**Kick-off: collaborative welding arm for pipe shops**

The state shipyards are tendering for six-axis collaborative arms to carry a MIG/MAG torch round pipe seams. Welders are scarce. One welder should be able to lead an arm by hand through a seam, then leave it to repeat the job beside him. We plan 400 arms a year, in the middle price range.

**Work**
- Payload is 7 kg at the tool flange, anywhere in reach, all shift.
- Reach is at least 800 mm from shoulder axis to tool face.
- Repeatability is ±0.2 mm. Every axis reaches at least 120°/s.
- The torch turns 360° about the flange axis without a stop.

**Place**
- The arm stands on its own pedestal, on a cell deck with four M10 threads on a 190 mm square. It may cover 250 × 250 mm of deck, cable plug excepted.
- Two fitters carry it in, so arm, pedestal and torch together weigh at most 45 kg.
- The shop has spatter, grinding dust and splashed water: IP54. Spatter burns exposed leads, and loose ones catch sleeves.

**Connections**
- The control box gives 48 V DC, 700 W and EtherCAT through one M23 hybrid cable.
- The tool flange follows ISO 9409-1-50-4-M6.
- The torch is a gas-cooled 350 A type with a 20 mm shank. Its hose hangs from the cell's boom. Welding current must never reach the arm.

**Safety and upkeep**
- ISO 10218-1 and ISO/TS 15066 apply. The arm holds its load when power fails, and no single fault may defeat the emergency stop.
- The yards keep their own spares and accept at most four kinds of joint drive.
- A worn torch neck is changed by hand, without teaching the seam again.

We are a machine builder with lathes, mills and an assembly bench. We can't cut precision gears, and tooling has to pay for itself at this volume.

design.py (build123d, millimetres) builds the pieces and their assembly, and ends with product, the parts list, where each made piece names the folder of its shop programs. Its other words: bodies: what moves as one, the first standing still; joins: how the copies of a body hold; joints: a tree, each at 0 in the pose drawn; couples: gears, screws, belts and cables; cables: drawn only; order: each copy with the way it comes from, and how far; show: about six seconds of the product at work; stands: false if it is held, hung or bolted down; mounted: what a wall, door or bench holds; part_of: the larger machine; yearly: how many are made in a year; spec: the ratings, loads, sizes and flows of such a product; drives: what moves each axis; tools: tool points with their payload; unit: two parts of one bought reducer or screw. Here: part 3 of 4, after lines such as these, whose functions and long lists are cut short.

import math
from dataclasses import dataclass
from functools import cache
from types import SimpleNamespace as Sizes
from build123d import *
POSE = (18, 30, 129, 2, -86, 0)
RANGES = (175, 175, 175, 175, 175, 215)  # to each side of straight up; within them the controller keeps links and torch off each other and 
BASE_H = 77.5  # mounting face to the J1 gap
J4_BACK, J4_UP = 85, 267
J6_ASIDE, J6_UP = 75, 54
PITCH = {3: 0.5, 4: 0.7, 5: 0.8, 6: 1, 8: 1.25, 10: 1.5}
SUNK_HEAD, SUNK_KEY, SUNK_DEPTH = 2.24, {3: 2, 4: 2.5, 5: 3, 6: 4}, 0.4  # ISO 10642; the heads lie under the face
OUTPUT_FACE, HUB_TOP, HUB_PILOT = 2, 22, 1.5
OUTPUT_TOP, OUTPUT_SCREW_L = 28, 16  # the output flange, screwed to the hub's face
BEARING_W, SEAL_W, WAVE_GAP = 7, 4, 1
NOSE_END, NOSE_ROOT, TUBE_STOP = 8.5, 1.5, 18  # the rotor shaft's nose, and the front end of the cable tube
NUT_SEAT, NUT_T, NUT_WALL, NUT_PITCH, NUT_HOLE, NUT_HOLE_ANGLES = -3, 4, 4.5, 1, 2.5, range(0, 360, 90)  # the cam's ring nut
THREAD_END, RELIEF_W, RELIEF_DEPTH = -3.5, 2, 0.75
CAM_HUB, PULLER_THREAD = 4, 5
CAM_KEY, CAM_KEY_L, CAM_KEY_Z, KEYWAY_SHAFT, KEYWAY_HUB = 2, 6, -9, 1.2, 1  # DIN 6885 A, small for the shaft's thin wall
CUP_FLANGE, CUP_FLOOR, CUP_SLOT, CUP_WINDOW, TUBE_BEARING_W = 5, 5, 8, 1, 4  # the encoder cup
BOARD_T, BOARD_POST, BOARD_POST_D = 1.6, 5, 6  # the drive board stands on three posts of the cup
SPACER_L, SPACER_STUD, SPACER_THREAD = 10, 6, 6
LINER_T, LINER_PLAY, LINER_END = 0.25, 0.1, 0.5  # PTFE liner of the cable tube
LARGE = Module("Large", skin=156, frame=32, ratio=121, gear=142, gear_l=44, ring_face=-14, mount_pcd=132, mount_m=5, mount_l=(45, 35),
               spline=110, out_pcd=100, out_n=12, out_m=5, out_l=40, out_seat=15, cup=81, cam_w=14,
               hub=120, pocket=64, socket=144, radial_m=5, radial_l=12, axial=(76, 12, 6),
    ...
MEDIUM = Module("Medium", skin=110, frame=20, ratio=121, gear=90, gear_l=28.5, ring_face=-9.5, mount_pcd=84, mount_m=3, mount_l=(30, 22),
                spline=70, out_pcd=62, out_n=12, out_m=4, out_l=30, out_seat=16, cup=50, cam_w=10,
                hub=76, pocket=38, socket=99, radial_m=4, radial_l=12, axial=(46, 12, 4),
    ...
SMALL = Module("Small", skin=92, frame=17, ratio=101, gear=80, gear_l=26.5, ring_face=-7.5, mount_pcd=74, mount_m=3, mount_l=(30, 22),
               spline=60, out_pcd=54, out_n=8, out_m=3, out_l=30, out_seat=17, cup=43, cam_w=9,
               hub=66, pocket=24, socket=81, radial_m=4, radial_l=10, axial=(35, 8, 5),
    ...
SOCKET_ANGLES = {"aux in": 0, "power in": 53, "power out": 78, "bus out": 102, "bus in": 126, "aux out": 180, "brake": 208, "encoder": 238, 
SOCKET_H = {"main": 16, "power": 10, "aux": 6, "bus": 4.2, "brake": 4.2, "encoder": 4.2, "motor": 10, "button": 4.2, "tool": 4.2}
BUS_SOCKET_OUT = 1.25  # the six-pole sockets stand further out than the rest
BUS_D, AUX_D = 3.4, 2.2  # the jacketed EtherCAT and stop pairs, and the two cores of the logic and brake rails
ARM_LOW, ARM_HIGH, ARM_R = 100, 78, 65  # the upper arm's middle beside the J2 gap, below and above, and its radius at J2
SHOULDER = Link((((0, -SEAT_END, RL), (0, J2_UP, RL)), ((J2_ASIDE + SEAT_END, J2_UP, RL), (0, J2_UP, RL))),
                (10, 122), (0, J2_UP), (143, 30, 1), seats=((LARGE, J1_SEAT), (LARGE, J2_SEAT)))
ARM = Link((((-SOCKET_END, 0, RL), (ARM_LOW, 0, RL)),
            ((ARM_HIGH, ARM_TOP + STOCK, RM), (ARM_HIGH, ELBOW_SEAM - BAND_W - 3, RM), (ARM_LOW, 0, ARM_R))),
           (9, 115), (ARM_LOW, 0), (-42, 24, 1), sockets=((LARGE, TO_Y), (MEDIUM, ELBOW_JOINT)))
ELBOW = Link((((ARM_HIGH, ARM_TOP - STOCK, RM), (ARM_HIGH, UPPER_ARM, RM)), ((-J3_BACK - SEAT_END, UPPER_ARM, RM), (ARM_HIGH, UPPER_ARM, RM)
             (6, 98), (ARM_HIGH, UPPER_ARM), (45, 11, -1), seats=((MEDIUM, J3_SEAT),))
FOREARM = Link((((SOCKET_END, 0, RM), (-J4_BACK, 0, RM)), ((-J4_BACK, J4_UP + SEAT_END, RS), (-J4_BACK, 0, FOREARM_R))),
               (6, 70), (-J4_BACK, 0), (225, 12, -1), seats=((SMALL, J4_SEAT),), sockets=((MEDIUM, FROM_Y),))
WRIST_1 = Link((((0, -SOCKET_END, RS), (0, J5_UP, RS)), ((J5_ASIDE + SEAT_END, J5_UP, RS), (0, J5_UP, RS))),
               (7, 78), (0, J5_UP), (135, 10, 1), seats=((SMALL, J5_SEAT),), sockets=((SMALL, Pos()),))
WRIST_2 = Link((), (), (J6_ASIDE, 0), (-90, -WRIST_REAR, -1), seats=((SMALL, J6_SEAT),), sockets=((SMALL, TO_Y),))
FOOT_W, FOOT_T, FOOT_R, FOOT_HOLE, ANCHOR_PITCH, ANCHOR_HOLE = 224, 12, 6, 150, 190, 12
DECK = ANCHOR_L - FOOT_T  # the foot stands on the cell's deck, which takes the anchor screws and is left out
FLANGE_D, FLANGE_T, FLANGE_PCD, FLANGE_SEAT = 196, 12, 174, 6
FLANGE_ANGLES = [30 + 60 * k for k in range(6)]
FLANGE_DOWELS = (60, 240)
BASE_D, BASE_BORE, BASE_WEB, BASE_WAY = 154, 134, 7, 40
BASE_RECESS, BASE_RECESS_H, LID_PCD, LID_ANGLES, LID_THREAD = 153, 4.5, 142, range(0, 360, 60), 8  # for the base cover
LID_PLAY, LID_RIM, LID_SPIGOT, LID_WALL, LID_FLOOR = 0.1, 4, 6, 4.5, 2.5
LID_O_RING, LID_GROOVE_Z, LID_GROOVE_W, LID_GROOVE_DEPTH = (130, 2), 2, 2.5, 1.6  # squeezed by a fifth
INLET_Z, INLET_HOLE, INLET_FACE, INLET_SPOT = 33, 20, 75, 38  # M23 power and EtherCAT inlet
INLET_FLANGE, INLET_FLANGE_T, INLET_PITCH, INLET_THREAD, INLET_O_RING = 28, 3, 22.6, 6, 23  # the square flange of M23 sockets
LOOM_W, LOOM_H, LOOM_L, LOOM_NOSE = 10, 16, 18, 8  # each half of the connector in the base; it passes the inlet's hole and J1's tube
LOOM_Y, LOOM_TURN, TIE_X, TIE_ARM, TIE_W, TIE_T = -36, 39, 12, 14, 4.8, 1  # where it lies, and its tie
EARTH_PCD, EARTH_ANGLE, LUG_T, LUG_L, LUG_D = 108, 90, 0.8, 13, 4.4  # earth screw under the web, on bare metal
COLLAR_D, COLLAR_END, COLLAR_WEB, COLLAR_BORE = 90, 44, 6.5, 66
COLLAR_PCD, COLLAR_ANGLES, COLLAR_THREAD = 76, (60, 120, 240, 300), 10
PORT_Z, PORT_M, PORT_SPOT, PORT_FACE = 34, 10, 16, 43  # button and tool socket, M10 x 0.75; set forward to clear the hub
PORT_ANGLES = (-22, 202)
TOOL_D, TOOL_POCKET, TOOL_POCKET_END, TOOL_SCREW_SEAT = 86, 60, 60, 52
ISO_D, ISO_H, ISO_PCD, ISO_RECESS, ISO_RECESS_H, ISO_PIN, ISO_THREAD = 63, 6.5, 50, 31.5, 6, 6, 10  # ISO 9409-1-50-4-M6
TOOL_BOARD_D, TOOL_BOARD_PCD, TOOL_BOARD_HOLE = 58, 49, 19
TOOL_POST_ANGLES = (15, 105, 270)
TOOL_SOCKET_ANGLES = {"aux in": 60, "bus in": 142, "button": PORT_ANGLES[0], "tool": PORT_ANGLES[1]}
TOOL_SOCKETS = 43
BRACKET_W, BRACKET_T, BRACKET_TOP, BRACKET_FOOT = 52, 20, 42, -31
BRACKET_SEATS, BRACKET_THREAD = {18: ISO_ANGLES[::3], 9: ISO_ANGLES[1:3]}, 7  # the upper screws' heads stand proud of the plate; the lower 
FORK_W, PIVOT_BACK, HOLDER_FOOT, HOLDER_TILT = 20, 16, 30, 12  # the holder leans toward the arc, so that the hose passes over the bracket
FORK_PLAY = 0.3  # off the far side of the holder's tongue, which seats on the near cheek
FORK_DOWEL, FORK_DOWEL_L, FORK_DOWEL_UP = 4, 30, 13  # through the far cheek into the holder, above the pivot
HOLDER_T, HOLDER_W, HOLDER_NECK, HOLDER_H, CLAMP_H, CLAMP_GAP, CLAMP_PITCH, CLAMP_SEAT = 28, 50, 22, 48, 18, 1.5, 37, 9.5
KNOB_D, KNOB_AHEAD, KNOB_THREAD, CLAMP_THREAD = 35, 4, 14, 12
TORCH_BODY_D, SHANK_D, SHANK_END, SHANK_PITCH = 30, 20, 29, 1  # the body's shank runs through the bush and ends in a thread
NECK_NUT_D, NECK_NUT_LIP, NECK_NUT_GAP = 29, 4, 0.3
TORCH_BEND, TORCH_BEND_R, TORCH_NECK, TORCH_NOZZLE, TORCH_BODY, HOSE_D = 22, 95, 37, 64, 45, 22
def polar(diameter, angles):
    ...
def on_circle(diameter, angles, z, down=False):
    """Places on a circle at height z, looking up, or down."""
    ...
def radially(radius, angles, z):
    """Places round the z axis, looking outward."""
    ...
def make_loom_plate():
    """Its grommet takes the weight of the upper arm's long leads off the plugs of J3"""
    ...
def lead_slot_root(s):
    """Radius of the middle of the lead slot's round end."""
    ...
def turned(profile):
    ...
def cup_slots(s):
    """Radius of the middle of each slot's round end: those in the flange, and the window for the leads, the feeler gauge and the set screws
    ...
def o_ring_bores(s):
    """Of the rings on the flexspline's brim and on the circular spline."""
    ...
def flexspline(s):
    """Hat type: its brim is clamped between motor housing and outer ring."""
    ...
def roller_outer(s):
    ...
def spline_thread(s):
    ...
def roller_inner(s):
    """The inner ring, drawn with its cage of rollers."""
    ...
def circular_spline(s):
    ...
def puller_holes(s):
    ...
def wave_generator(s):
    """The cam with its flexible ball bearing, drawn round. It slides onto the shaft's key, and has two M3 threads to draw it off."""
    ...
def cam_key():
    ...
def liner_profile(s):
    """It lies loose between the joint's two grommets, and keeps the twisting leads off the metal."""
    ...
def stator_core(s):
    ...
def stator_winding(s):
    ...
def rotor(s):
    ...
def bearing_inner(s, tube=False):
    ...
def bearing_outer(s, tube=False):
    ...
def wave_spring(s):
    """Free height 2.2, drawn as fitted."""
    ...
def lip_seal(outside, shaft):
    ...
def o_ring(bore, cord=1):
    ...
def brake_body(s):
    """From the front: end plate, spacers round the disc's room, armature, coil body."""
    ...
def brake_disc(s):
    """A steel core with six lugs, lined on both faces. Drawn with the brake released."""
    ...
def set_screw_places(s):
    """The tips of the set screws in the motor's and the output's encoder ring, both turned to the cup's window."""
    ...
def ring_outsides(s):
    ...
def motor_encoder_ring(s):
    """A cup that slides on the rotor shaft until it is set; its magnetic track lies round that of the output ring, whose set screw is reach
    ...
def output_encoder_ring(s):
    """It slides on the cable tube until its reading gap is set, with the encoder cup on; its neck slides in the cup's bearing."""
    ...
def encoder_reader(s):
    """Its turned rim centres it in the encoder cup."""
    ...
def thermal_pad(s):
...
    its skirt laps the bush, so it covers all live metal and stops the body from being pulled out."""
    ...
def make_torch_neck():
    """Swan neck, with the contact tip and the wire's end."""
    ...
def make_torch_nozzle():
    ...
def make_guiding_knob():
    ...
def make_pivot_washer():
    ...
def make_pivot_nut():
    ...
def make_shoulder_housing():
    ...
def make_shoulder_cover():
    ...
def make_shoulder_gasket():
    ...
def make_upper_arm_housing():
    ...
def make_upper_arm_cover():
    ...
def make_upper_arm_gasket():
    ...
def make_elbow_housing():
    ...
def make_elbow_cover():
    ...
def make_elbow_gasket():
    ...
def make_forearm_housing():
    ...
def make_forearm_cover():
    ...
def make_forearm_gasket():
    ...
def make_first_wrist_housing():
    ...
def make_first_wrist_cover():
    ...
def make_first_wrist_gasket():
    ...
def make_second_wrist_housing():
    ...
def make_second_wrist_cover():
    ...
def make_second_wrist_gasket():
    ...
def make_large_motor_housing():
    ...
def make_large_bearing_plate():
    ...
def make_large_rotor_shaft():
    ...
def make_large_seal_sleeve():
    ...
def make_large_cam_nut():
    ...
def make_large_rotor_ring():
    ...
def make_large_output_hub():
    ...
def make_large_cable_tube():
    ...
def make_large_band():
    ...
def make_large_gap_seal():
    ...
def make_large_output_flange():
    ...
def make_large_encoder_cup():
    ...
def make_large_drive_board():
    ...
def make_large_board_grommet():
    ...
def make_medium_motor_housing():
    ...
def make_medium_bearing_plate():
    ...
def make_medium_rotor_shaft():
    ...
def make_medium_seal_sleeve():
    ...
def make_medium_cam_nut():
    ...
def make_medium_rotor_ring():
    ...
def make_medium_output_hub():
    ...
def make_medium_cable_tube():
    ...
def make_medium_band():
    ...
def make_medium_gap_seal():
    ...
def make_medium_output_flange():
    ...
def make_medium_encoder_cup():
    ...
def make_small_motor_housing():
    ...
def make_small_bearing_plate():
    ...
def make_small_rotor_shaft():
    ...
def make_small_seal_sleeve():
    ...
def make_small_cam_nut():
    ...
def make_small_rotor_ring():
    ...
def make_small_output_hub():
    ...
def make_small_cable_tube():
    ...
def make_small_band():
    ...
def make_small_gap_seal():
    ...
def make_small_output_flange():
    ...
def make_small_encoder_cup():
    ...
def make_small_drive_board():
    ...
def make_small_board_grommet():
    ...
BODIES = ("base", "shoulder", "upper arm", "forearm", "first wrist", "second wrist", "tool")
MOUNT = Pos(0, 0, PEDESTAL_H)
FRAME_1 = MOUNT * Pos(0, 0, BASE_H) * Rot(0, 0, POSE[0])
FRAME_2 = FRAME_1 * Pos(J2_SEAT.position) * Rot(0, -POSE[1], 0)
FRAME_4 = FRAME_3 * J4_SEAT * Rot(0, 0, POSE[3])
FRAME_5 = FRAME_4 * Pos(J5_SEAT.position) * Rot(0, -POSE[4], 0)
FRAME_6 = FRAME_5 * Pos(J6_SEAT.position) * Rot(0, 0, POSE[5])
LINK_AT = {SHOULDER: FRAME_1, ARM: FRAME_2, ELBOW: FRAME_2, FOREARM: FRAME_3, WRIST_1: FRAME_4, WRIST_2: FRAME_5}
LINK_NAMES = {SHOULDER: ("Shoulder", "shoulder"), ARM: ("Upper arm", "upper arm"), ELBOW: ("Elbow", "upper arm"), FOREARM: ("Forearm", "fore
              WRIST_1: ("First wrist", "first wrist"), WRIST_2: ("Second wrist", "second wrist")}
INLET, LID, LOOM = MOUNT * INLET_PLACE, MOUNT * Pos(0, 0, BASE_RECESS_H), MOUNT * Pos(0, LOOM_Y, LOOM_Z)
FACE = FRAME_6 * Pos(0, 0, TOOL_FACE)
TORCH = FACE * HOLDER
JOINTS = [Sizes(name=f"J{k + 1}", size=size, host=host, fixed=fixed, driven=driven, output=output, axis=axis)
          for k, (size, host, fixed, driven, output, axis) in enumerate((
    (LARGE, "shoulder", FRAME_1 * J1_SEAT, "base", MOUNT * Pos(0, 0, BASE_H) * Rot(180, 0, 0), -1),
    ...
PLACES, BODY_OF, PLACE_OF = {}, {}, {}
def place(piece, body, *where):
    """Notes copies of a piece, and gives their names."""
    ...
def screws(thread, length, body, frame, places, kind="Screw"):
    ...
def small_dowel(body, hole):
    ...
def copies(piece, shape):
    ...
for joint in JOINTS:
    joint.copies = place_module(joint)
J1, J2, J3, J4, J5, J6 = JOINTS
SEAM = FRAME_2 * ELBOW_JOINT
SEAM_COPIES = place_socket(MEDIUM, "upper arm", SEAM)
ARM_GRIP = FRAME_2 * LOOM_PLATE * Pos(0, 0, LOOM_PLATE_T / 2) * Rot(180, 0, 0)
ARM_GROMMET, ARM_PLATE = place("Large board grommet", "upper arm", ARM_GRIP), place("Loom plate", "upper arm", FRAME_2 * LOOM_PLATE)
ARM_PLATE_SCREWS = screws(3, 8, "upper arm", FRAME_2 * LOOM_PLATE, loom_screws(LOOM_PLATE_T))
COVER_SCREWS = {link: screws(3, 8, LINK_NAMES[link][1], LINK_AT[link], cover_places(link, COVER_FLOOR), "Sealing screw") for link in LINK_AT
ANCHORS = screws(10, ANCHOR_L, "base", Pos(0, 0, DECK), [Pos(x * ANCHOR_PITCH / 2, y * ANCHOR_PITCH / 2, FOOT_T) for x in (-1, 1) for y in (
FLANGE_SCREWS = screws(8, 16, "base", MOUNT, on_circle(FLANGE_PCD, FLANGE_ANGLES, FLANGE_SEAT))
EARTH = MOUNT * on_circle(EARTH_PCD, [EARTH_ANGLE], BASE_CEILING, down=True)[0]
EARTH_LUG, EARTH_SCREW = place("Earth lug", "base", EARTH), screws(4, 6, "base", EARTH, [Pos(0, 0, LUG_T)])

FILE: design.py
BASE_DOWELS = place("Dowel 6x12", "base", *(MOUNT * p for p in on_circle(FLANGE_PCD, FLANGE_DOWELS, -7)))
INLET_SCREWS = screws(3, 8, "base", INLET, inlet_screws(INLET_FLANGE_T))
LID_SCREWS = screws(3, 10, "base", LID, on_circle(LID_PCD, LID_ANGLES, SUNK_DEPTH - LID_RIM, down=True), "Countersunk screw")
TIE_SPACER, TIE_SCREW = place("Spacer M3x10", "base", MOUNT * TIE_POST), screws(3, 6, "base", MOUNT * TIE_POST, [Pos(0, 0, SPACER_L + TIE_T)])

TOOL_BOARD = FRAME_6 * Pos(0, 0, HUB_TOP + COLLAR_WEB + SPACER_L)
BUTTON, TOOL_SOCKET = (FRAME_6 * p for p in radially(PORT_FACE, PORT_ANGLES, PORT_Z))
for name, where in {"Tool collar": FRAME_6, "Tool flange": FRAME_6, "Tool board": TOOL_BOARD, "Guiding button": BUTTON, "Tool socket": TOOL_SOCKET, "Pilot ring": FACE,
                    "Torch bracket": FACE, "Torch holder": TORCH, "Torch clamp": TORCH, "Torch bush": TORCH, "Torch body": TORCH, "Torch neck": TORCH, "Torch neck nut": TORCH,
                    "Torch nozzle": TORCH * NOZZLE, "Guiding knob": TORCH * KNOB_PLACE, "Pivot washer": FACE * PIVOT,
                    "Pivot nut": FACE * PIVOT * Pos(0, 0, 2)}.items():
    place(name, "tool", where)
PIVOT_SCREW = screws(8, 45, "tool", FACE * PIVOT_FAR, [Pos(0, 0, (FORK_W - BRACKET_W) / 2 - FORK_PLAY)])
TOOL_POSTS = place("Spacer M3x10", "tool", *(FRAME_6 * p for p in on_circle(TOOL_BOARD_PCD, TOOL_POST_ANGLES, HUB_TOP + COLLAR_WEB)))
TOOL_BOARD_SCREWS = screws(3, 6, "tool", TOOL_BOARD, on_circle(TOOL_BOARD_PCD, TOOL_POST_ANGLES, BOARD_T))
COLLAR_DOWEL = small_dowel("tool", FRAME_6 * on_circle(COLLAR_PCD, [90], COLLAR_END)[0])
TOOL_SCREWS = screws(4, 16, "tool", FRAME_6, on_circle(COLLAR_PCD, COLLAR_ANGLES, TOOL_SCREW_SEAT))
ISO_DOWEL = place("Dowel 6x12", "tool", FACE * on_circle(ISO_PCD, [0], -ISO_PIN - 1)[0])
BRACKET_SCREWS = [name for seat, angles in BRACKET_SEATS.items() for name in screws(6, seat + BRACKET_THREAD, "tool", FACE, on_circle(ISO_PCD, angles, seat))]
FORK_PIN = place(f"Dowel {FORK_DOWEL}x{FORK_DOWEL_L}", "tool", FACE * BRACKET_DOWEL * Pos(0, 0, -FORK_DOWEL_L))
TORCH_PIN = small_dowel("tool", TORCH * HOLDER_KEY)
CLAMP_SCREWS = screws(5, 20, "tool", TORCH, clamp_places(CLAMP_SEAT))
for link, (name, body) in LINK_NAMES.items():
    BODY_OF.update({f"{name} {part}-1": body for part in ("housing", "cover", "gasket")})


def at(frame, x=0, y=0, z=0):
    return [round(v, 3) for v in (frame * Pos(x, y, z)).position]


def way(frame, x=0, y=0, z=1):
    return [round(v, 6) for v in ((frame * Pos(x, y, z)).position - frame.position).normalized()]


# ================================================================ pieces: material and finish, or what is bought
GREEN, ANODISED, BLACK = "#4d6128 paint", "aluminium", "black paint"
STANDARDS = {"Screw": "ISO4762", "Countersunk screw": "ISO10642", "Set screw": "ISO4026", "Dowel": "ISO2338"}


def made(name, material, finish, **more):
    return {name: {"folder": name.lower().replace(" ", "_"), "material": material, "finish": finish, **more}}


def bought(name, what, finish=None, material=None, grams=None, **more):
    return {name: {"bought": what, **{k: v for k, v in (("finish", finish), ("material", material), ("grams", grams)) if v}, **more}}


def thread(male, d, start, end, pitch=None):
    return {"male": male, "d": d, "pitch": pitch or PITCH[d], "from": list(start), "to": list(end)}

def module_pieces(s):
    n, g, steel = s.name, s.grams, "alloy steel 42CrMo4"
    gear = f"strain wave reducer, hat type, high-torque series, size {s.frame}, {s.ratio}:1, with crossed roller bearing"
    motor = f"frameless servo motor {s.stator} mm, 48 V {s.watts} W, 3000 rpm, 18 slots 16 poles"
    brake = f"spring-applied holding brake 48 V 6 W, {s.brake[3]} N m, with a lined steel disc"
    encoder = f"dual absolute ring encoder 3.3 V, BiSS-C, multi-turn, bore {s.tube[0]}"
    bearing = {20: "BEARING 6804", 25: "BEARING 6805", 35: "sealed ball bearing 6807-2RS 35x47x7"}[s.journal]
    tube_bearing = "thin-section ball bearing {}-ZZ {}x{}x{}".format(*s.tube_bearing, TUBE_BEARING_W)
    set_threads = [[thread(False, 3, at(tip), at(tip, z=outside / 2 - math.hypot(*at(tip)[:2])))] for tip, outside in zip(set_screw_places(s), ring_outsides(s))]
    rows = [made(f"{n} {part}", "aluminium 6061-T6", "aluminium") for part in ("motor housing", "bearing plate", "rotor ring", "output hub", "output flange", "encoder cup")]
    rows += [made(f"{n} rotor shaft", steel, "steel", threads=[thread(True, s.journal, (0, 0, NOSE_ROOT), (0, 0, THREAD_END), NUT_PITCH)]),
             made(f"{n} cam nut", steel, "blackened steel", threads=[thread(False, s.journal, (0, 0, NUT_SEAT + NUT_T), (0, 0, NUT_SEAT), NUT_PITCH)]),
             made(f"{n} seal sleeve", steel, "steel"), made(f"{n} cable tube", "aluminium 6061-T6", "aluminium"), made(f"{n} band", "silicone", "#4d6128 rubber"),
             made(f"{n} gap seal", "rubber NBR", "black rubber"),
             bought(f"{n} flexspline", gear, "steel", steel, g["flexspline"]), bought(f"{n} roller outer ring", gear, "steel", "bearing steel 100Cr6", g["outer"]),
             bought(f"{n} roller inner ring", gear, "steel", "bearing steel 100Cr6", g["inner"],
                    threads=[thread(False, s.out_m, (x, y, s.ring_face), (x, y, s.ring_face - spline_thread(s))) for x, y in polar(s.out_pcd, s.out_angles)]),
             bought(f"{n} circular spline", gear, "steel", "ductile iron", g["spline"]),
             bought(f"{n} wave generator", gear, "steel", "bearing steel 100Cr6", g["cam"], threads=[thread(False, 3, at(p), at(p, z=-PULLER_THREAD)) for p in puller_holes(s)]),
             bought(f"{n} tube liner", f"thin-wall PTFE sleeving, {LINER_T} wall, for a {s.tube_bore:g} bore, cut to length", "white plastic", "PTFE"),
             bought(f"{n} stator", motor, "blackened steel", "electrical steel M270-35A", g["core"]), bought(f"{n} winding", motor, "copper", "copper", g["winding"]),
             bought(f"{n} rotor", motor, "nickel", "steel C45", g["rotor"]),
             bought(f"{n} bearing inner ring", bearing, "steel"), bought(f"{n} bearing outer ring", bearing, "steel"),
             bought(f"{n} tube bearing inner ring", tube_bearing, "steel", "bearing steel 100Cr6"), bought(f"{n} tube bearing outer ring", tube_bearing, "steel", "bearing steel 100Cr6"),
             bought(f"{n} wave spring", f"wave spring washer for a {s.bearing} mm bearing, free height 2.2", "blackened steel", "spring steel"),
             bought(f"{n} nose seal", f"radial lip seal {s.nose}x{s.seals[0]}x{SEAL_W}", "black rubber", "rubber NBR"),
             bought(f"{n} shaft seal", f"radial lip seal {s.sleeve:g}x{s.seals[1]}x{SEAL_W}", "black rubber", "rubber NBR"),
             bought(f"{n} brim O-ring", f"ORING {o_ring_bores(s)[0]}x1", "black rubber", "rubber NBR"), bought(f"{n} hub O-ring", f"ORING {o_ring_bores(s)[1]}x1", "black rubber", "rubber NBR"),
             bought(f"{n} brake", brake, "zinc steel", "mild steel S235", g["brake"]), bought(f"{n} brake disc", brake, "blackened steel", "steel C45", g["disc"]),
             bought(f"{n} motor encoder ring", encoder, "steel", "aluminium 6061-T6", threads=set_threads[0]),
             bought(f"{n} output encoder ring", encoder, "steel", "aluminium 6061-T6", threads=set_threads[1]),
             bought(f"{n} encoder reader", encoder, "#1f7a3d plastic", "FR4", 10)]
    return rows


def all_pieces():
    neck = f"MIG/MAG robot torch neck 350 A, {TORCH_BEND} degrees, with its union nut; both are insulated outside"
    rows = [made(f"Pedestal {part}", "mild steel S235", BLACK) for part in ("foot", "tube", "top")]
    for name, _ in LINK_NAMES.values():
        rows += [made(f"{name} housing", "aluminium A356", GREEN), made(f"{name} cover", "PC-ABS", GREEN), made(f"{name} gasket", "foam", "grey rubber")]
    rows += [made(name, "aluminium 6061-T6", ANODISED) for name in ("Base", "Base cover", "Tool flange", "Pilot ring", "Torch bracket", "Torch holder", "Torch clamp")]
    rows += [made(name, "FR4", "green") for name in ("Large drive board", "Small drive board", "Tool board")]
    rows += [made(f"{size} board grommet", "rubber EPDM", "black rubber") for size in ("Large", "Small")]
    rows += [bought(f"{s.name} thermal pad", f"thermal gap pad {s.pad[1]}x{s.pad[2]}x{BOARD_POST}, 5 W/mK, self-adhesive", "grey rubber", "silicone") for s in (LARGE, SMALL)]
    rows += [made("Tool collar", "aluminium 6061-T6", GREEN), made("Torch bush", "phenolic laminate", "#8a5a2b plastic"),
             made("Loom plate", "aluminium 5052-H32", "aluminium"),
             bought("Inlet", "M23 hybrid flanged socket with pigtail, 48 V 30 A, four signal poles and EtherCAT", "nickel", "brass C360", 60, threads=[thread(True, 23, (0, 0, 18), (0, 0, 6), 1)]),
             bought("Plug", "M23 hybrid cable plug, 48 V 30 A, four signal poles and EtherCAT", "nickel", "brass C360", 120, threads=[thread(False, 23, (0, 0, 8), (0, 0, 18), 1)]),
             bought("Inlet O-ring", f"ORING {INLET_O_RING}x1", "black rubber", "rubber NBR"), bought("Base O-ring", "ORING {}x{}".format(*LID_O_RING), "black rubber", "rubber NBR"),
             *(bought(f"Loom {half}", "keyed, latching wire-to-wire connector, 2 x 30 A and 8 signal poles, 48 V", "black plastic", "PBT-GF30 V0", 8) for half in ("socket", "plug")),
             bought("Loom tie", f"screw-mount cable tie, {TIE_W} wide", "white plastic", "PA6"),
             bought("Cam key", f"parallel key DIN 6885 A {CAM_KEY}x{CAM_KEY}x{CAM_KEY_L}", "steel", "steel C45"),
             bought("Spacer M3x10", "hexagon spacer M3x10, male and female", "brass", "brass C360",
                    threads=[thread(True, 3, (0, 0, 0), (0, 0, -SPACER_STUD)), thread(False, 3, (0, 0, SPACER_L), (0, 0, SPACER_L - SPACER_THREAD))]),
             bought("Earth lug", "ring terminal M4 for 2.5 mm2, tinned", "steel", "copper"),
             bought("Sealing screw M3x8", "self-sealing socket cap screw M3x8, O-ring under the head, locking patch", "stainless steel", "stainless steel 304",
                    threads=[thread(True, 3, (0, 0, 0), (0, 0, -8))]),
             bought("Guiding button", "sealed push button 24 V 0.1 A, M10 x 0.75", "black plastic", "PA6", 6, threads=[thread(True, PORT_M, (0, 0, 0), (0, 0, -9), 0.75)]),
             bought("Tool socket", "M8 panel socket, 8 poles, 24 V 1.5 A", "nickel", "brass C360", 8, threads=[thread(True, PORT_M, (0, 0, 0), (0, 0, -9), 0.75)]),
             bought("Torch body", "MIG/MAG robot torch body 350 A, gas cooled, brass core in an insulating shell", "black plastic", "PA6-GF30", 220,
                    threads=[thread(True, SHANK_D, (0, 0, SHANK_END), (0, 0, BUSH_END - 1), SHANK_PITCH)]),
             bought("Torch neck", neck, "brass", "brass C360", 170, threads=[thread(True, 16, at(NOZZLE, z=20), at(NOZZLE), 1.5)]),
             bought("Torch neck nut", neck, "black plastic", "brass C360", 25, threads=[thread(False, SHANK_D, (0, 0, BUSH_END + NECK_NUT_GAP), (0, 0, SHANK_END + 2), SHANK_PITCH)]),
             bought("Torch nozzle", "screw-on gas nozzle 24 mm, insulated", "copper", "copper", 70, threads=[thread(False, 16, (0, 0, 0), (0, 0, 20), 1.5)]),
             bought("Guiding knob", f"ball knob {KNOB_D} mm, with M8 stud", "black plastic", "bakelite", 40, threads=[thread(True, 8, (0, 0, 0), (0, 0, -12))]),
             bought("Pivot washer", "large washer ISO 7093 M8", "stainless steel", "stainless steel 304"), bought("Pivot nut", "DIN1587 M8", "stainless steel")]
    for s in (LARGE, MEDIUM, SMALL):
        rows += module_pieces(s)
    for name in PLACES:
        kind, _, size = name.rpartition(" ")
        if kind in STANDARDS:
            rows.append(bought(name, f"{STANDARDS[kind]} {size}", **({"hosted": True} if f"{name}-1" in ANCHORS else {})))
    return {name: entry for row in rows for name, entry in row.items()}


# ================================================================ joins, joints and drives
HOSTS = {"J1": "Shoulder", "J2": "Shoulder", "J3": "Elbow", "J4": "Forearm", "J5": "First wrist", "J6": "Second wrist"}
ENDS = {"J1": ["Base-1"], "J6": ["Tool collar-1"]}  # they sit on their hubs without an output flange


def module_joins(j):
    c = j.copies
    one = lambda part, k=0: c[part][k]
    joins = [[one(a), one(b), how] for a, b, how in (
        ("stator", "motor housing", "glue"), ("rotor", "rotor shaft", "glue"), ("rotor ring", "rotor shaft", "glue"),
        ("bearing outer ring", "motor housing", "glue"), ("shaft seal", "motor housing", "press"), ("nose seal", "output hub", "press"), ("cable tube", "output hub", "glue"),
        ("tube bearing outer ring", "encoder cup", "glue"), ("hub dowel", "output hub", "press"),
        ("pad", "encoder cup", "glue"), ("board grommet", "board", "press"))]
    joins += [[ring, one("rotor shaft"), "press"] for ring in c["bearing inner ring"]]
    driven = (ENDS.get(j.name) or c["output flange"])[0]
    joins += [[pin, driven, "press"] for pin in c.get("key pin", [])]
    return joins + [[one("seat dowel"), f"{HOSTS[j.name]} housing-1", "press"], [one("gap seal"), driven, "glue"], [one("output grommet"), driven, "press"]]


def all_joins():
    joins = [["Pedestal tube-1", "Pedestal foot-1", "weld"], ["Pedestal top-1", "Pedestal tube-1", "weld"],  # MAG fillet welds, 3 mm
             [SEAM_COPIES["key pin"][0], "Elbow housing-1", "press"], [COLLAR_DOWEL[0], "Tool collar-1", "press"], [ISO_DOWEL[0], "Tool flange-1", "press"],
             [FORK_PIN[0], "Torch bracket-1", "press"], [TORCH_PIN[0], "Torch holder-1", "press"],
             ["Torch bush-1", "Torch clamp-1", "clamp"], ["Torch body-1", "Torch bush-1", "glue"],
             [ARM_GROMMET[0], ARM_PLATE[0], "press"], ["Loom tie-1", "Loom socket-1", "tie"]]
    joins += [[pin, "Pedestal top-1", "press"] for pin in BASE_DOWELS]
    joins += [[f"{name} gasket-1", f"{name} housing-1", "glue"] for name, _ in LINK_NAMES.values()]  # self-adhesive
    return joins + [join for j in JOINTS for join in module_joins(j)]


def all_joints():
    axes = [{"name": j.name, "type": "hinge", "on": BODIES[k], "moves": BODIES[k + 1], "at": at(j.fixed), "axis": way(j.fixed, z=j.axis),
             "range": [-RANGES[k] - POSE[k], RANGES[k] - POSE[k]]} for k, j in enumerate(JOINTS)]
    rotors = [{"name": f"{j.name} rotor", "type": "hinge", "on": j.host, "moves": f"{j.name} rotor", "at": at(j.fixed, z=j.size.wall),
               "axis": way(j.fixed, z=-j.axis if j is J1 else j.axis)} for j in JOINTS]
    return axes + rotors


# ================================================================ order of assembly
def put(names, frame, travel, z=1, **more):
    return {"put": names, "from": way(frame, z=z), "travel": travel, **more}


def each(names, travel=30):
    """Screws that come in along their own axes, crosswise."""
    half = (len(names) + 1) // 2
    return [put([names[k // 2 + k % 2 * half]], PLACE_OF[names[k // 2 + k % 2 * half]], travel) for k in range(len(names))]


def module_steps(j):
    """A joint module, built on the bench. The cam's nut is tightened while a socket holds the shaft by its flutes, and the gear's screws while the rotor turns slowly,
    so that the gear centres itself on the cam. The cable tube's adhesive cures with the encoder cup on; then both encoder rings are let down on a feeler gauge,
    and locked, through the cup's window."""
    c, f, n = j.copies, j.fixed, j.name
    front, rear = (lambda names, travel=60: put(names, f, travel)), (lambda names, travel=60: put(names, f, travel, -1))
    inner, outer = c["bearing inner ring"], c["bearing outer ring"]
    return [
        {"group": f"{n} rotor", "steps": [{"put": c["rotor shaft"]}, rear(c["rotor"], 90), rear(c["rotor ring"], 70), rear([inner[1], outer[1]]), front([inner[0], outer[0]], 70)]},
        {"group": f"{n} hub", "steps": [{"put": c["output hub"]}, rear(c["cable tube"], 30), rear(c["nose seal"], 150), front(c["hub dowel"], 15)]},
        {"group": f"{n} cup", "steps": [{"put": c["encoder cup"]}, front(c["tube bearing inner ring"] + c["tube bearing outer ring"], 50), front(c["encoder reader"], 45),
                                        front(c["reader screws"], 45), rear(c["pad"], 15)]},
        {"group": f"{n} module", "steps": [
            {"put": c["motor housing"]}, front(c["shaft seal"], 15), rear(c["stator"] + c["winding"], 45), rear([f"@{n} rotor"], 110),
            rear(c["wave spring"]), rear(c["bearing plate"]), rear(c["plate screws"], 25), front(c["seal sleeve"]), *each(c["cam key"], 10), front(c["brim O-ring"]),
            front([name for part in ("flexspline", "roller outer ring", "roller inner ring", "circular spline", "wave generator") for name in c[part]]),
            front(c["cam nut"], 20), front(c["gear screws"]), rear(c["brake"] + c["brake disc"], 40), rear(c["brake screws"], 35), rear(c["motor encoder ring"], 15),
            front(c["hub O-ring"], 15), front([f"@{n} hub"], 150), front(c["hub screws"]), rear(c["output encoder ring"], 25),
            rear([f"@{n} cup"], 50), rear(c["cup screws"], 60), *each(c["motor set screw"], 40), *each(c["output set screw"], 40),
            rear(c["board"], 15), rear(c["board screws"], 15), front(c["tube liner"], 170), *([] if j is J3 else grommet_steps(j)[:1])]}]


def grommet_steps(j):
    """On the board and on the driven side. Each goes round the leads once they are threaded; at J3, through the openings of the two covers."""
    return [put(j.copies["board grommet"], j.fixed, 15, -1), put(j.copies["output grommet"], j.output, 15)]


def seat_steps(j):
    """A module goes into the mouth of its link."""
    return [put(j.copies["seat dowel"], j.fixed, 70), put([f"@{j.name} module"], j.fixed, 150), put(j.copies["mount screws"], j.fixed, 80)]


def sleeve_steps(c):
    """A sleeve's screws, and the band over them."""
    return [*each(c["link screws"]), {"put": c["band"], "in_place": "opened"}]  # the band is a closed ring that waits on the link and is rolled onto its seat


def link_steps(j, link):
    """The output flange is screwed to the hub, and the driven link goes over it."""
    c, group = j.copies, f"{j.name} flange"
    return [{"group": group, "steps": [{"put": c["output flange"]}, *each(c["key pin"], 15), put(c["gap seal"], j.output, 15, -1)]},
            put([f"@{group}"], j.output, 35), put(c["flange screws"], j.output, 30), *([] if j is J3 else grommet_steps(j)[1:]), put([link], j.output, 35), *sleeve_steps(c)]


def cover_steps(link):
    name, face = LINK_NAMES[link][0], LINK_AT[link] * link.cover_plane.location
    return [put([f"{name} gasket-1"], face, 40), put([f"{name} cover-1"], face, 45), put(COVER_SCREWS[link], face, 30)]


def order():
    """Steel screws are of class 12.9. They, the spacers, the knob and the nut go in with medium thread locker; the covers' screws take 0.15 N m, and the encoder rings' 0.1.
    The boards of J1 and J4 lie deep in their links, so all their leads are plugged on the bench and go in with the module; J4's feed is then threaded
    through J3 and plugged under the elbow cover. J6's feed is laid through the empty second wrist before J6 goes in. The inlet comes wired: its socket and
    earth lug pass through the base's wall, and J1's leads are plugged to it from below."""
    steps = [{"group": "pedestal", "steps": [{"put": ["Pedestal foot-1"]}, put(["Pedestal tube-1"], MOUNT, 20), put(["Pedestal top-1"], MOUNT, 20), put(BASE_DOWELS, MOUNT, 20)]}]
    steps += [step for j in JOINTS for step in module_steps(j)]
    steps += [{"group": "shoulder", "steps": [
        {"put": ["Shoulder housing-1"]}, *seat_steps(J1), *seat_steps(J2), put(J1.copies["gap seal"], J1.output, 30), put(["Base-1"], J1.output, 35),
        put(J1.copies["link screws"], J1.output, 70), grommet_steps(J1)[1], put(["Inlet O-ring-1"], INLET, 20), put(["Inlet-1"], INLET, 20), put(INLET_SCREWS, INLET, 20),
        put(EARTH_LUG, EARTH, 60), put(EARTH_SCREW, EARTH, 60), put(TIE_SPACER, EARTH, 60),
        {"group": "loom connector", "steps": [{"put": ["Loom socket-1", "Loom plug-1"]}, {"put": ["Loom tie-1"], "in_place": "tied"}]},
        put(["@loom connector"], EARTH, 50), put(TIE_SCREW, EARTH, 50),
        {"group": "base cover", "steps": [{"put": ["Base cover-1"]}, put(["Base O-ring-1"], LID, 10)]}, put(["@base cover"], LID, 20, -1), put(LID_SCREWS, LID, 20, -1),
        *cover_steps(SHOULDER)]}]
    spigot = [*each(SEAM_COPIES["key pin"], 15), put(ARM_PLATE, SEAM, 15), put(ARM_PLATE_SCREWS, SEAM, 15), put(ARM_GROMMET, SEAM, 15)]
    for link, j in ((ELBOW, J3), (FOREARM, J4), (WRIST_1, J5)):
        steps.append({"group": f"{LINK_NAMES[link][0]} link", "steps": [{"put": [f"{LINK_NAMES[link][0]} housing-1"]}, *seat_steps(j), *(spigot if link is ELBOW else [])]})
    steps += [{"put": ["@pedestal"]}, put(ANCHORS, MOUNT, 40), put(["@shoulder"], MOUNT, 30), *[{"put": [name], "path": [[0, 0, 30], [x, y, 30]]} for name, (x, y) in zip(FLANGE_SCREWS, polar(FLANGE_D, FLANGE_ANGLES))],
              put(["Plug-1"], INLET, 30),
              *link_steps(J2, "Upper arm housing-1"), put(["@Elbow link"], SEAM, 35, -1), *sleeve_steps(SEAM_COPIES), *cover_steps(ARM),
              *link_steps(J3, "@Forearm link"), *grommet_steps(J3), *cover_steps(ELBOW), *cover_steps(FOREARM), *link_steps(J4, "@First wrist link"),
              *link_steps(J5, "Second wrist housing-1"), *seat_steps(J6), *cover_steps(WRIST_1), *cover_steps(WRIST_2),
              put(J6.copies["gap seal"], FACE, 30), put(["Tool collar-1"], FACE, 35), put(J6.copies["link screws"], FACE, 40), grommet_steps(J6)[1], put(["Guiding button-1"], BUTTON, 20),
              put(["Tool socket-1"], TOOL_SOCKET, 20), put(TOOL_POSTS, FACE, 30), put(["Tool board-1"], FACE, 15), put(TOOL_BOARD_SCREWS, FACE, 15), put(COLLAR_DOWEL, FACE, 15),
              put(["Tool flange-1"], FACE, 20), put(TOOL_SCREWS, FACE, 45), put(ISO_DOWEL, FACE, 15), put(["Pilot ring-1"], FACE, 15), put(["Torch bracket-1"], FACE, 15),
              put(BRACKET_SCREWS, FACE, 55), put(["Torch holder-1"], TORCH, 40), *each(FORK_PIN, 40), *each(TORCH_PIN, 15), *each(["Guiding knob-1"]),
              *each(PIVOT_SCREW, 75), *each(["Pivot washer-1"]), *each(["Pivot nut-1"]),
              {"group": "torch", "steps": [{"put": ["Torch body-1"]}, put(["Torch bush-1"], TORCH, 50), put(["Torch neck-1", "Torch neck nut-1"], TORCH, 20), *each(["Torch nozzle-1"], 80)]},
              {"put": ["@torch"], "from": way(TORCH, 1, 0, 0), "travel": 25}, {"put": ["Torch clamp-1"], "from": way(TORCH, 1, 0, 0), "travel": 25}, *each(CLAMP_SCREWS)]
    return steps


# ================================================================ cables, each with a keyed plug on its board's socket
BEND = 3.1  # bending radius, in diameters
POWER_D = (*[LARGE.pair] * 3, *[SMALL.pair] * 3)  # the motor rail's pair that reaches J1 to J6
BRAKE_LEAD, ENCODER_LEAD, BUTTON_LEAD, TOOL_LEAD, EARTH_LEAD, CONTROL_D = 1.8, 1.5, 1, 2.2, 2.6, 11
HOSE_BEND = 300  # easy on the wire's liner
# Above the torch's axis, beside it, and behind the torch; the hose hangs from the cell's boom, here it ends free and goes with the torch
HOSE_RUN = ((0, 0, 0), (0, 0, 110), (25, -20, 215), (75, -60, 345), (140, -110, 460), (210, -160, 570))
NECK_LANES, NECK_ACROSS = (37.5, 40.5), {"power": 3.3, "bus": -5.5, "aux": -1.1}  # between the second wrist's wall and its motor, and past its board
INLET_PINS = {"power": (3.3, 0), "bus": (-1.2, 0), "aux": (-4.3, 0), "earth": (-1.2, 4.6)}


def spot(body, frame, x=0, y=0, z=0):
    return body, (frame * Pos(x, y, z)).position


def cable(d, finish, corners, radius=None):
    """Runs straight from corner to corner, and rounds each of them."""
    points = [point for _, point in corners]
    ways = [(b - a).normalized() for a, b in zip(points, points[1:])]
    through = [(corners[0][0], points[0], ways[0])]
    for (body, corner), before, after in zip(corners[1:], ways, ways[1:]):
        angle = before.get_angle(after)
        if angle < 10:
            through.append((body, corner, before + after))
            continue
        reach = (radius or BEND * d) * math.tan(math.radians(angle / 2))
        arc, steps = Edge.make_tangent_arc(corner - before * reach, before, corner + after * reach), math.ceil(angle / 31)
        through += [(body, arc @ (k / steps), arc % (k / steps)) for k in range(steps + 1)]
    through.append((corners[-1][0], points[-1], ways[-1]))
    return {"d": d, "finish": finish, "through": [[body, [round(v, 3) for v in p], [round(v, 4) for v in w.normalized()]] for body, p, w in through]}


def socket_height(j, name):
    return SOCKET_H["main" if j.size is LARGE and name in ("power in", "power link") else name.split()[0]]


def socket_radius(s, name):
    return s.sockets / 2 + BUS_SOCKET_OUT * name.startswith("bus")


def socket_spot(j, name, rise=0):
    """The mouth of a socket on a drive board, or a point behind it."""
    return spot(j.host, j.fixed, *polar(2 * socket_radius(j.size, name), [SOCKET_ANGLES[name]])[0], j.size.board_rear - socket_height(j, name) - rise)


def u_turn(j, name, x, y, d, over=1):
    """From behind (x, y), over the board and into a socket."""
    rise = BEND * d + over
    return [spot(j.host, j.fixed, x, y, j.size.board_rear - socket_height(j, name) - rise), socket_spot(j, name, rise), socket_spot(j, name)]


def tool_board_turn(name, x, y, d):
    height = SOCKET_H[name.split()[0]]
    mouth, top = polar(TOOL_SOCKETS, [TOOL_SOCKET_ANGLES[name]])[0], BOARD_T + height + BEND * d + 1
    return [spot("tool", TOOL_BOARD, x, y, top), spot("tool", TOOL_BOARD, *mouth, top), spot("tool", TOOL_BOARD, *mouth, BOARD_T + height)]


def harness(kind, sizes, finish):
    """Plugged sections from the base's connector to J6 or the tool board, of fine-strand PTFE cores. Each is gripped on both sides of its joint and twists only between
    the two grommets, inside the liner, with 3 of slack: over 150 at J1 and J2, and about 120 elsewhere. No lead lies over 3.6 from the axis, so full twist shortens it by 0.5 at most."""
    enter, leave, across = f"{kind} in", f"{kind} out", NECK_ACROSS[kind]
    lane = lambda j: j.size.lanes[kind]
    ducks = lambda j: j is J6 and kind == "bus"  # under the red lead; the others rise over the power sockets
    rise = lambda j, d: BEND * d + 1 + (0 if ducks(j) else max(SOCKET_H["power"] - socket_height(j, enter), 0))
    into = lambda j, d: [socket_spot(j, enter, rise(j, d)), socket_spot(j, enter)]
    under = lambda corner, frame, drop: (corner[0], corner[1] - Vector(way(frame)) * drop)

    def tube(j, name, d, end):
        """From a socket through the joint, to end beyond its gap."""
        halfway = j.fixed * Rot(0, 0, (j.fixed.inverse() * j.grip).orientation.Z / 2)
        return [*u_turn(j, name, *lane(j), d, 5 if kind == "aux" else 1)[::-1], spot(j.host, j.fixed, *lane(j), j.size.cup_rear), spot(j.host, halfway, *lane(j), j.size.stack_front),
                spot(j.driven, j.grip, *lane(j), -BOARD_POST), spot(j.driven, j.grip, *lane(j), end - HUB_TOP - BOARD_T / 2)]

    d1, d2, d3, d4, d5, d6, *last = sizes
    onward, (pin_x, pin_y) = "power link" if kind == "power" else leave, INLET_PINS[kind]
    neck = [spot(J6.host, FRAME_5, across, y, J6_UP + z) for y, z in
            ((NECK_LANES[0], SMALL.cup_front - CUP_FLANGE - 4), (NECK_LANES[1], SMALL.cup_rear), (NECK_LANES[1], SMALL.board_rear - socket_height(J6, enter) - rise(J6, d6)))]
    down, loom = tube(J1, enter, d1, BASE_H - LOOM_Z + pin_x), lambda x, y=0: spot("base", LOOM, x, y, -pin_x)
    pigtail = [spot("base", INLET, pin_x, pin_y, -5), spot("base", INLET, pin_x, pin_y, LOOM_TURN - INLET_FACE), loom(LOOM_TURN), loom(LOOM_L)]
    arm = [spot("upper arm", ARM_GRIP, *lane(J2), z) for z in (-30, 0, 15)]
    if kind == "power":  # the thin leads run straight on to their sockets
        arm.append(under(into(J3, d3)[0], FRAME_2, 30))
    ways = [pigtail, [*down, loom(-LOOM_TURN, down[-1][1].Y - LOOM_Y), loom(-LOOM_TURN), loom(-LOOM_L)][::-1],
            [socket_spot(J1, onward), socket_spot(J1, onward, BEND * d2), under(into(J2, d2)[0], FRAME_1, 30), *into(J2, d2)],
            [*tube(J2, leave, d3, ARM_LOW + lane(J2)[1]), *arm, *into(J3, d3)],
            [*tube(J3, leave, d4, J4_BACK - 5 + lane(J3)[1]), socket_spot(J4, enter, 40), socket_spot(J4, enter)],
            [*tube(J4, leave, d5, OUTPUT_TOP + (3 if kind == "power" else 8)), under(into(J5, d5)[0], FRAME_4, 18), *into(J5, d5)],
            [*tube(J5, leave, d6, NECK_LANES[0]), *neck, *into(J6, d6)],
            *([*tube(J6, leave, d, 0)[:-1], *tool_board_turn(enter, *lane(J6), d)] for d in last)]
    return [cable(d, finish, corners) for d, corners in zip((d1, *sizes), ways)]


def module_leads(j):
    s, on = j.size, lambda x, y, z: spot(j.host, j.fixed, x, y, z)
    rim, out, behind = s.brake[0] / 2, s.shell / 2 + s.motor_lead / 2 + 0.8, s.sockets / 2
    motor = [on(lead_slot_root(s), 0, s.stack_rear - s.end_turn), on(out, 0, s.cup_front + 1.5), on(out, 0, s.board_front + 2), *u_turn(j, "motor", behind + s.motor_lead / 2, 0, s.motor_lead, 0.2)]
    brake = [on(2 - rim, 1.6, s.brake_rear), on(-rim - 4.5, 1.6, s.board_front + 3), *u_turn(j, "brake", -behind - 6, 1.6, BRAKE_LEAD)]
    encoder = [on(-cup_slots(s)[1] - 3, -1.6, s.cup_floor - 1), on(-rim - 4.5, -1.6, s.cup_floor - 1), on(-rim - 4.5, -1.6, s.board_front + 2),
               *u_turn(j, "encoder", -behind - 3.5, -1.6, ENCODER_LEAD, 4.2)]
    return [cable(s.motor_lead, "#e07b1a plastic", motor), cable(BRAKE_LEAD, "#2050c0 plastic", brake), cable(ENCODER_LEAD, "grey plastic", encoder)]


def port_lead(name, port, d, aside=0):
    lane = polar(TOOL_BOARD_HOLE - 6.5, [TOOL_SOCKET_ANGLES[name]])[0]
    corners = [spot("tool", port, z=-11), spot("tool", FRAME_6, *lane, PORT_Z), *tool_board_turn(name, *lane, d)]
    return cable(d, "grey plastic", [(body, point + Vector(way(port, 0, 1, 0)) * aside) for body, point in corners])


def all_cables():
    rear = TORCH_REAR - TORCH_BODY
    hose = [spot("tool", TORCH, up, aside, rear - back) for up, aside, back in HOSE_RUN]
    control = [spot("base", INLET, z=64), spot("base", INLET, z=120), *(("base", Vector(x, 0, CONTROL_D / 2)) for x in (240, 330))]
    earth = [*(spot("base", INLET, *INLET_PINS["earth"], z) for z in (-5, -19)), *(spot("base", EARTH, x, 0, LUG_D / 2) for x in (LUG_L + 17, LUG_L))]
    return [*harness("power", POWER_D, "#c0281e plastic"), *harness("bus", [BUS_D] * 7, "#2e9e4f plastic"), *harness("aux", [AUX_D] * 7, "#e6c619 plastic"),
            *(lead for j in JOINTS for lead in module_leads(j)),
            *(port_lead("button", BUTTON, BUTTON_LEAD, side * 0.625) for side in (-1, 1)), port_lead("tool", TOOL_SOCKET, TOOL_LEAD), cable(HOSE_D, "black rubber", hose, HOSE_BEND),
            cable(CONTROL_D, "black rubber", control), cable(EARTH_LEAD, "#b5c418 plastic", earth)]


# ================================================================ at work
# J1 to J6 along the seam of a 120 mm pipe: the torch goes round it while the tool turns through more than half of its range
SEAM_PATH = ((9.4, 18.9, -23.1, 3, 12, -112), (9.9, 12.7, -20.2, 3, 12, -84), (7.8, 7.1, -18.6, 2, 14, -56), (4.1, 4.5, -18.9, 1, 15, -28), (-0.4, 4.6, -20.1, 0, 15, 0),
             (-5.1, 6.9, -22.3, -2, 16, 28), (-8.6, 11.4, -25.1, -3, 16, 56), (-10, 17.1, -28.1, -3, 16, 84), (-9.5, 22.6, -30.6, -3, 16, 112))
PARKED = (-30, -15, -25, -40, 35, 30)


def show():
    move = lambda angles, seconds, **more: {"move": {j.name: a for j, a in zip(JOINTS, angles)}, "seconds": seconds, **more}
    return [move(SEAM_PATH[0], 1), *(move(angles, 0.4, steady=True) for angles in SEAM_PATH[1:]), move(PARKED, 1), move([0] * 6, 0.8)]


if __name__ == "__main__":
    assembly = Compound(children=[
        Pos(0, 0, DECK) * make_pedestal_foot(),  # Pedestal foot-1
        Pos(0, 0, DECK + FOOT_T) * make_pedestal_tube(),  # Pedestal tube-1
        MOUNT * make_pedestal_top(),  # Pedestal top-1
        MOUNT * make_base(),  # Base-1
        LID * make_base_cover(),  # Base cover-1
        LID * Pos(0, 0, LID_GROOVE_Z + LID_GROOVE_W / 2) * o_ring(BASE_BORE - LID_GROOVE_DEPTH - LID_O_RING[1], LID_O_RING[1]),  # Base O-ring-1
        LOOM * make_loom_socket(),  # Loom socket-1
        LOOM * make_loom_plug(),  # Loom plug-1
        LOOM * Pos(TIE_X, 0, 0) * make_loom_tie(),  # Loom tie-1
        INLET * make_inlet(),  # Inlet-1
        INLET * Pos(0, 0, 0.4) * o_ring(INLET_O_RING),  # Inlet O-ring-1
        INLET * make_plug(),  # Plug-1

        LINK_AT[SHOULDER] * make_shoulder_housing(),  # Shoulder housing-1
        LINK_AT[SHOULDER] * SHOULDER.cover_plane.location * make_shoulder_cover(),  # Shoulder cover-1
        LINK_AT[SHOULDER] * SHOULDER.cover_plane.location * make_shoulder_gasket(),  # Shoulder gasket-1
        LINK_AT[ARM] * make_upper_arm_housing(),  # Upper arm housing-1
        LINK_AT[ARM] * ARM.cover_plane.location * make_upper_arm_cover(),  # Upper arm cover-1
        LINK_AT[ARM] * ARM.cover_plane.location * make_upper_arm_gasket(),  # Upper arm gasket-1
        LINK_AT[ELBOW] * make_elbow_housing(),  # Elbow housing-1
        LINK_AT[ELBOW] * ELBOW.cover_plane.location * make_elbow_cover(),  # Elbow cover-1
        LINK_AT[ELBOW] * ELBOW.cover_plane.location * make_elbow_gasket(),  # Elbow gasket-1
        LINK_AT[FOREARM] * make_forearm_housing(),  # Forearm housing-1
        LINK_AT[FOREARM] * FOREARM.cover_plane.location * make_forearm_cover(),  # Forearm cover-1
        LINK_AT[FOREARM] * FOREARM.cover_plane.location * make_forearm_gasket(),  # Forearm gasket-1
        LINK_AT[WRIST_1] * make_first_wrist_housing(),  # First wrist housing-1
        LINK_AT[WRIST_1] * WRIST_1.cover_plane.location * make_first_wrist_cover(),  # First wrist cover-1
        LINK_AT[WRIST_1] * WRIST_1.cover_plane.location * make_first_wrist_gasket(),  # First wrist gasket-1
        LINK_AT[WRIST_2] * make_second_wrist_housing(),  # Second wrist housing-1
        LINK_AT[WRIST_2] * WRIST_2.cover_plane.location * make_second_wrist_cover(),  # Second wrist cover-1
        LINK_AT[WRIST_2] * WRIST_2.cover_plane.location * make_second_wrist_gasket(),  # Second wrist gasket-1
        *copies("Large motor housing", make_large_motor_housing()),  # Large motor housing
        *copies("Large bearing plate", make_large_bearing_plate()),  # Large bearing plate
        *copies("Large rotor shaft", make_large_rotor_shaft()),  # Large rotor shaft
        *copies("Large seal sleeve", make_large_seal_sleeve()),  # Large seal sleeve
        *copies("Large cam nut", make_large_cam_nut()),  # Large cam nut
        *copies("Large tube liner", turned(liner_profile(LARGE))),  # Large tube liner
        *copies("Large rotor ring", make_large_rotor_ring()),  # Large rotor ring
        *copies("Large output hub", make_large_output_hub()),  # Large output hub
        *copies("Large cable tube", make_large_cable_tube()),  # Large cable tube
        *copies("Large band", make_large_band()),  # Large band
        *copies("Large flexspline", flexspline(LARGE)),  # Large flexspline
        *copies("Large roller outer ring", roller_outer(LARGE)),  # Large roller outer ring
        *copies("Large roller inner ring", roller_inner(LARGE)),  # Large roller inner ring
        *copies("Large circular spline", circular_spline(LARGE)),  # Large circular spline
        *copies("Large wave generator", wave_generator(LARGE)),  # Large wave generator
        *copies("Large stator", stator_core(LARGE)),  # Large stator
        *copies("Large winding", stator_winding(LARGE)),  # Large winding
        *copies("Large rotor", rotor(LARGE)),  # Large rotor
        *copies("Large bearing inner ring", bearing_inner(LARGE)),  # Large bearing inner ring
        *copies("Large bearing outer ring", bearing_outer(LARGE)),  # Large bearing outer ring
        *copies("Large wave spring", wave_spring(LARGE)),  # Large wave spring
        *copies("Large nose seal", lip_seal(LARGE.seals[0], LARGE.nose)),  # Large nose seal
        *copies("Large shaft seal", lip_seal(LARGE.seals[1], LARGE.sleeve)),  # Large shaft seal
        *copies("Large brim O-ring", o_ring(o_ring_bores(LARGE)[0])),  # Large brim O-ring
        *copies("Large hub O-ring", o_ring(o_ring_bores(LARGE)[1])),  # Large hub O-ring
        *copies("Large gap seal", make_large_gap_seal()),  # Large gap seal
        *copies("Large output flange", make_large_output_flange()),  # Large output flange
        *copies("Large encoder cup", make_large_encoder_cup()),  # Large encoder cup
        *copies("Large tube bearing inner ring", bearing_inner(LARGE, tube=True)),  # Large tube bearing inner ring
        *copies("Large tube bearing outer ring", bearing_outer(LARGE, tube=True)),  # Large tube bearing outer ring
        *copies("Large brake", brake_body(LARGE)),  # Large brake
        *copies("Large brake disc", brake_disc(LARGE)),  # Large brake disc
        *copies("Large motor encoder ring", motor_encoder_ring(LARGE)),  # Large motor encoder ring
        *copies("Large output encoder ring", output_encoder_ring(LARGE)),  # Large output encoder ring
        *copies("Large encoder reader", encoder_reader(LARGE)),  # Large encoder reader
        *copies("Medium motor housing", make_medium_motor_housing()),  # Medium motor housing
        *copies("Medium bearing plate", make_medium_bearing_plate()),  # Medium bearing plate
        *copies("Medium rotor shaft", make_medium_rotor_shaft()),  # Medium rotor shaft
        *copies("Medium seal sleeve", make_medium_seal_sleeve()),  # Medium seal sleeve
        *copies("Medium cam nut", make_medium_cam_nut()),  # Medium cam nut
        *copies("Medium tube liner", turned(liner_profile(MEDIUM))),  # Medium tube liner
        *copies("Medium rotor ring", make_medium_rotor_ring()),  # Medium rotor ring
        *copies("Medium output hub", make_medium_output_hub()),  # Medium output hub
        *copies("Medium cable tube", make_medium_cable_tube()),  # Medium cable tube
        *copies("Medium band", make_medium_band()),  # Medium band
        *copies("Medium flexspline", flexspline(MEDIUM)),  # Medium flexspline
        *copies("Medium roller outer ring", roller_outer(MEDIUM)),  # Medium roller outer ring
        *copies("Medium roller inner ring", roller_inner(MEDIUM)),  # Medium roller inner ring
        *copies("Medium circular spline", circular_spline(MEDIUM)),  # Medium circular spline
        *copies("Medium wave generator", wave_generator(MEDIUM)),  # Medium wave generator
        *copies("Medium stator", stator_core(MEDIUM)),  # Medium stator
        *copies("Medium winding", stator_winding(MEDIUM)),  # Medium winding
        *copies("Medium rotor", rotor(MEDIUM)),  # Medium rotor
        *copies("Medium bearing inner ring", bearing_inner(MEDIUM)),  # Medium bearing inner ring
        *copies("Medium bearing outer ring", bearing_outer(MEDIUM)),  # Medium bearing outer ring
        *copies("Medium wave spring", wave_spring(MEDIUM)),  # Medium wave spring
        *copies("Medium nose seal", lip_seal(MEDIUM.seals[0], MEDIUM.nose)),  # Medium nose seal
        *copies("Medium shaft seal", lip_seal(MEDIUM.seals[1], MEDIUM.sleeve)),  # Medium shaft seal
        *copies("Medium brim O-ring", o_ring(o_ring_bores(MEDIUM)[0])),  # Medium brim O-ring
        *copies("Medium hub O-ring", o_ring(o_ring_bores(MEDIUM)[1])),  # Medium hub O-ring
        *copies("Medium gap seal", make_medium_gap_seal()),  # Medium gap seal
        *copies("Medium output flange", make_medium_output_flange()),  # Medium output flange
        *copies("Medium encoder cup", make_medium_encoder_cup()),  # Medium encoder cup
        *copies("Medium tube bearing inner ring", bearing_inner(MEDIUM, tube=True)),  # Medium tube bearing inner ring
        *copies("Medium tube bearing outer ring", bearing_outer(MEDIUM, tube=True)),  # Medium tube bearing outer ring
        *copies("Medium brake", brake_body(MEDIUM)),  # Medium brake
        *copies("Medium brake disc", brake_disc(MEDIUM)),  # Medium brake disc
        *copies("Medium motor encoder ring", motor_encoder_ring(MEDIUM)),  # Medium motor encoder ring
        *copies("Medium output encoder ring", output_encoder_ring(MEDIUM)),  # Medium output encoder ring
        *copies("Medium encoder reader", encoder_reader(MEDIUM)),  # Medium encoder reader
        *copies("Small motor housing", make_small_motor_housing()),  # Small motor housing
        *copies("Small bearing plate", make_small_bearing_plate()),  # Small bearing plate
        *copies("Small rotor shaft", make_small_rotor_shaft()),  # Small rotor shaft
        *copies("Small seal sleeve", make_small_seal_sleeve()),  # Small seal sleeve
        *copies("Small cam nut", make_small_cam_nut()),  # Small cam nut
        *copies("Small tube liner", turned(liner_profile(SMALL))),  # Small tube liner
        *copies("Small rotor ring", make_small_rotor_ring()),  # Small rotor ring
        *copies("Small output hub", make_small_output_hub()),  # Small output hub
        *copies("Small cable tube", make_small_cable_tube()),  # Small cable tube
        *copies("Small band", make_small_band()),  # Small band
        *copies("Small flexspline", flexspline(SMALL)),  # Small flexspline
        *copies("Small roller outer ring", roller_outer(SMALL)),  # Small roller outer ring
        *copies("Small roller inner ring", roller_inner(SMALL)),  # Small roller inner ring
        *copies("Small circular spline", circular_spline(SMALL)),  # Small circular spline
        *copies("Small wave generator", wave_generator(SMALL)),  # Small wave generator
        *copies("Small stator", stator_core(SMALL)),  # Small stator
        *copies("Small winding", stator_winding(SMALL)),  # Small winding
        *copies("Small rotor", rotor(SMALL)),  # Small rotor
        *copies("Small bearing inner ring", bearing_inner(SMALL)),  # Small bearing inner ring
        *copies("Small bearing outer ring", bearing_outer(SMALL)),  # Small bearing outer ring
        *copies("Small wave spring", wave_spring(SMALL)),  # Small wave spring
        *copies("Small nose seal", lip_seal(SMALL.seals[0], SMALL.nose)),  # Small nose seal
        *copies("Small shaft seal", lip_seal(SMALL.seals[1], SMALL.sleeve)),  # Small shaft seal
        *copies("Small brim O-ring", o_ring(o_ring_bores(SMALL)[0])),  # Small brim O-ring
        *copies("Small hub O-ring", o_ring(o_ring_bores(SMALL)[1])),  # Small hub O-ring
        *copies("Small gap seal", make_small_gap_seal()),  # Small gap seal
        *copies("Small output flange", make_small_output_flange()),  # Small output flange
        *copies("Small encoder cup", make_small_encoder_cup()),  # Small encoder cup
        *copies("Small tube bearing inner ring", bearing_inner(SMALL, tube=True)),  # Small tube bearing inner ring
        *copies("Small tube bearing outer ring", bearing_outer(SMALL, tube=True)),  # Small tube bearing outer ring
        *copies("Small brake", brake_body(SMALL)),  # Small brake
        *copies("Small brake disc", brake_disc(SMALL)),  # Small brake disc
        *copies("Small motor encoder ring", motor_encoder_ring(SMALL)),  # Small motor encoder ring
        *copies("Small output encoder ring", output_encoder_ring(SMALL)),  # Small output encoder ring
        *copies("Small encoder reader", encoder_reader(SMALL)),  # Small encoder reader
        *copies("Large board grommet", make_large_board_grommet()),  # Large board grommet
        *copies("Small board grommet", make_small_board_grommet()),  # Small board grommet
        *copies("Large thermal pad", thermal_pad(LARGE)),  # Large thermal pad
        *copies("Small thermal pad", thermal_pad(SMALL)),  # Small thermal pad
        *copies("Earth lug", make_earth_lug()),  # Earth lug
        *copies("Large drive board", make_large_drive_board()),  # Large drive board
        *copies("Small drive board", make_small_drive_board()),  # Small drive board
        *copies("Tool collar", make_tool_collar()),  # Tool collar
        *copies("Tool flange", make_tool_flange()),  # Tool flange
        *copies("Tool board", make_tool_board()),  # Tool board
        *copies("Guiding button", make_button()),  # Guiding button
        *copies("Tool socket", make_tool_socket()),  # Tool socket
        *copies("Pilot ring", make_pilot_ring()),  # Pilot ring
        *copies("Torch bracket", make_torch_bracket()),  # Torch bracket
        *copies("Torch holder", make_torch_holder()),  # Torch holder
        *copies("Torch clamp", make_torch_clamp()),  # Torch clamp
        *copies("Torch bush", make_torch_bush()),  # Torch bush
        *copies("Torch body", make_torch_body()),  # Torch body
        *copies("Torch neck", make_torch_neck()),  # Torch neck
        *copies("Torch neck nut", make_torch_neck_nut()),  # Torch neck nut
        *copies("Torch nozzle", make_torch_nozzle()),  # Torch nozzle
        *copies("Guiding knob", make_guiding_knob()),  # Guiding knob
        *copies("Pivot washer", make_pivot_washer()),  # Pivot washer
        *copies("Pivot nut", make_pivot_nut()),  # Pivot nut
        *copies("Loom plate", make_loom_plate()),  # Loom plate
        *copies("Cam key", cam_key()),  # Cam key
        *copies("Spacer M3x10", make_spacer()),  # Spacer M3x10
        *copies("Set screw M3x4", set_screw(3, 4)),  # Set screw M3x4
        *copies("Countersunk screw M3x10", sunk_screw(3, 10)),  # Countersunk screw M3x10
        *copies("Screw M3x8", cap_screw(3, 8)),  # Screw M3x8
        *copies("Screw M3x10", cap_screw(3, 10)),  # Screw M3x10
        *copies("Screw M3x6", cap_screw(3, 6)),  # Screw M3x6
        *copies("Screw M4x16", cap_screw(4, 16)),  # Screw M4x16
        *copies("Screw M4x25", cap_screw(4, 25)),  # Screw M4x25
        *copies("Screw M5x35", cap_screw(5, 35)),  # Screw M5x35
        *copies("Screw M5x45", cap_screw(5, 45)),  # Screw M5x45
        *copies("Screw M5x40", cap_screw(5, 40)),  # Screw M5x40
        *copies("Dowel 3x8", dowel(3, 8)),  # Dowel 3x8
        *copies("Screw M6x16", cap_screw(6, 16)),  # Screw M6x16
        *copies("Screw M6x25", cap_screw(6, 25)),  # Screw M6x25
        *copies("Countersunk screw M5x12", sunk_screw(5, 12)),  # Countersunk screw M5x12
        *copies("Screw M3x16", cap_screw(3, 16)),  # Screw M3x16
        *copies("Screw M3x22", cap_screw(3, 22)),  # Screw M3x22
        *copies("Screw M3x30", cap_screw(3, 30)),  # Screw M3x30
        *copies("Screw M4x30", cap_screw(4, 30)),  # Screw M4x30
        *copies("Countersunk screw M4x12", sunk_screw(4, 12)),  # Countersunk screw M4x12
        *copies("Countersunk screw M4x10", sunk_screw(4, 10)),  # Countersunk screw M4x10
        *copies("Screw M5x14", cap_screw(5, 14)),  # Screw M5x14
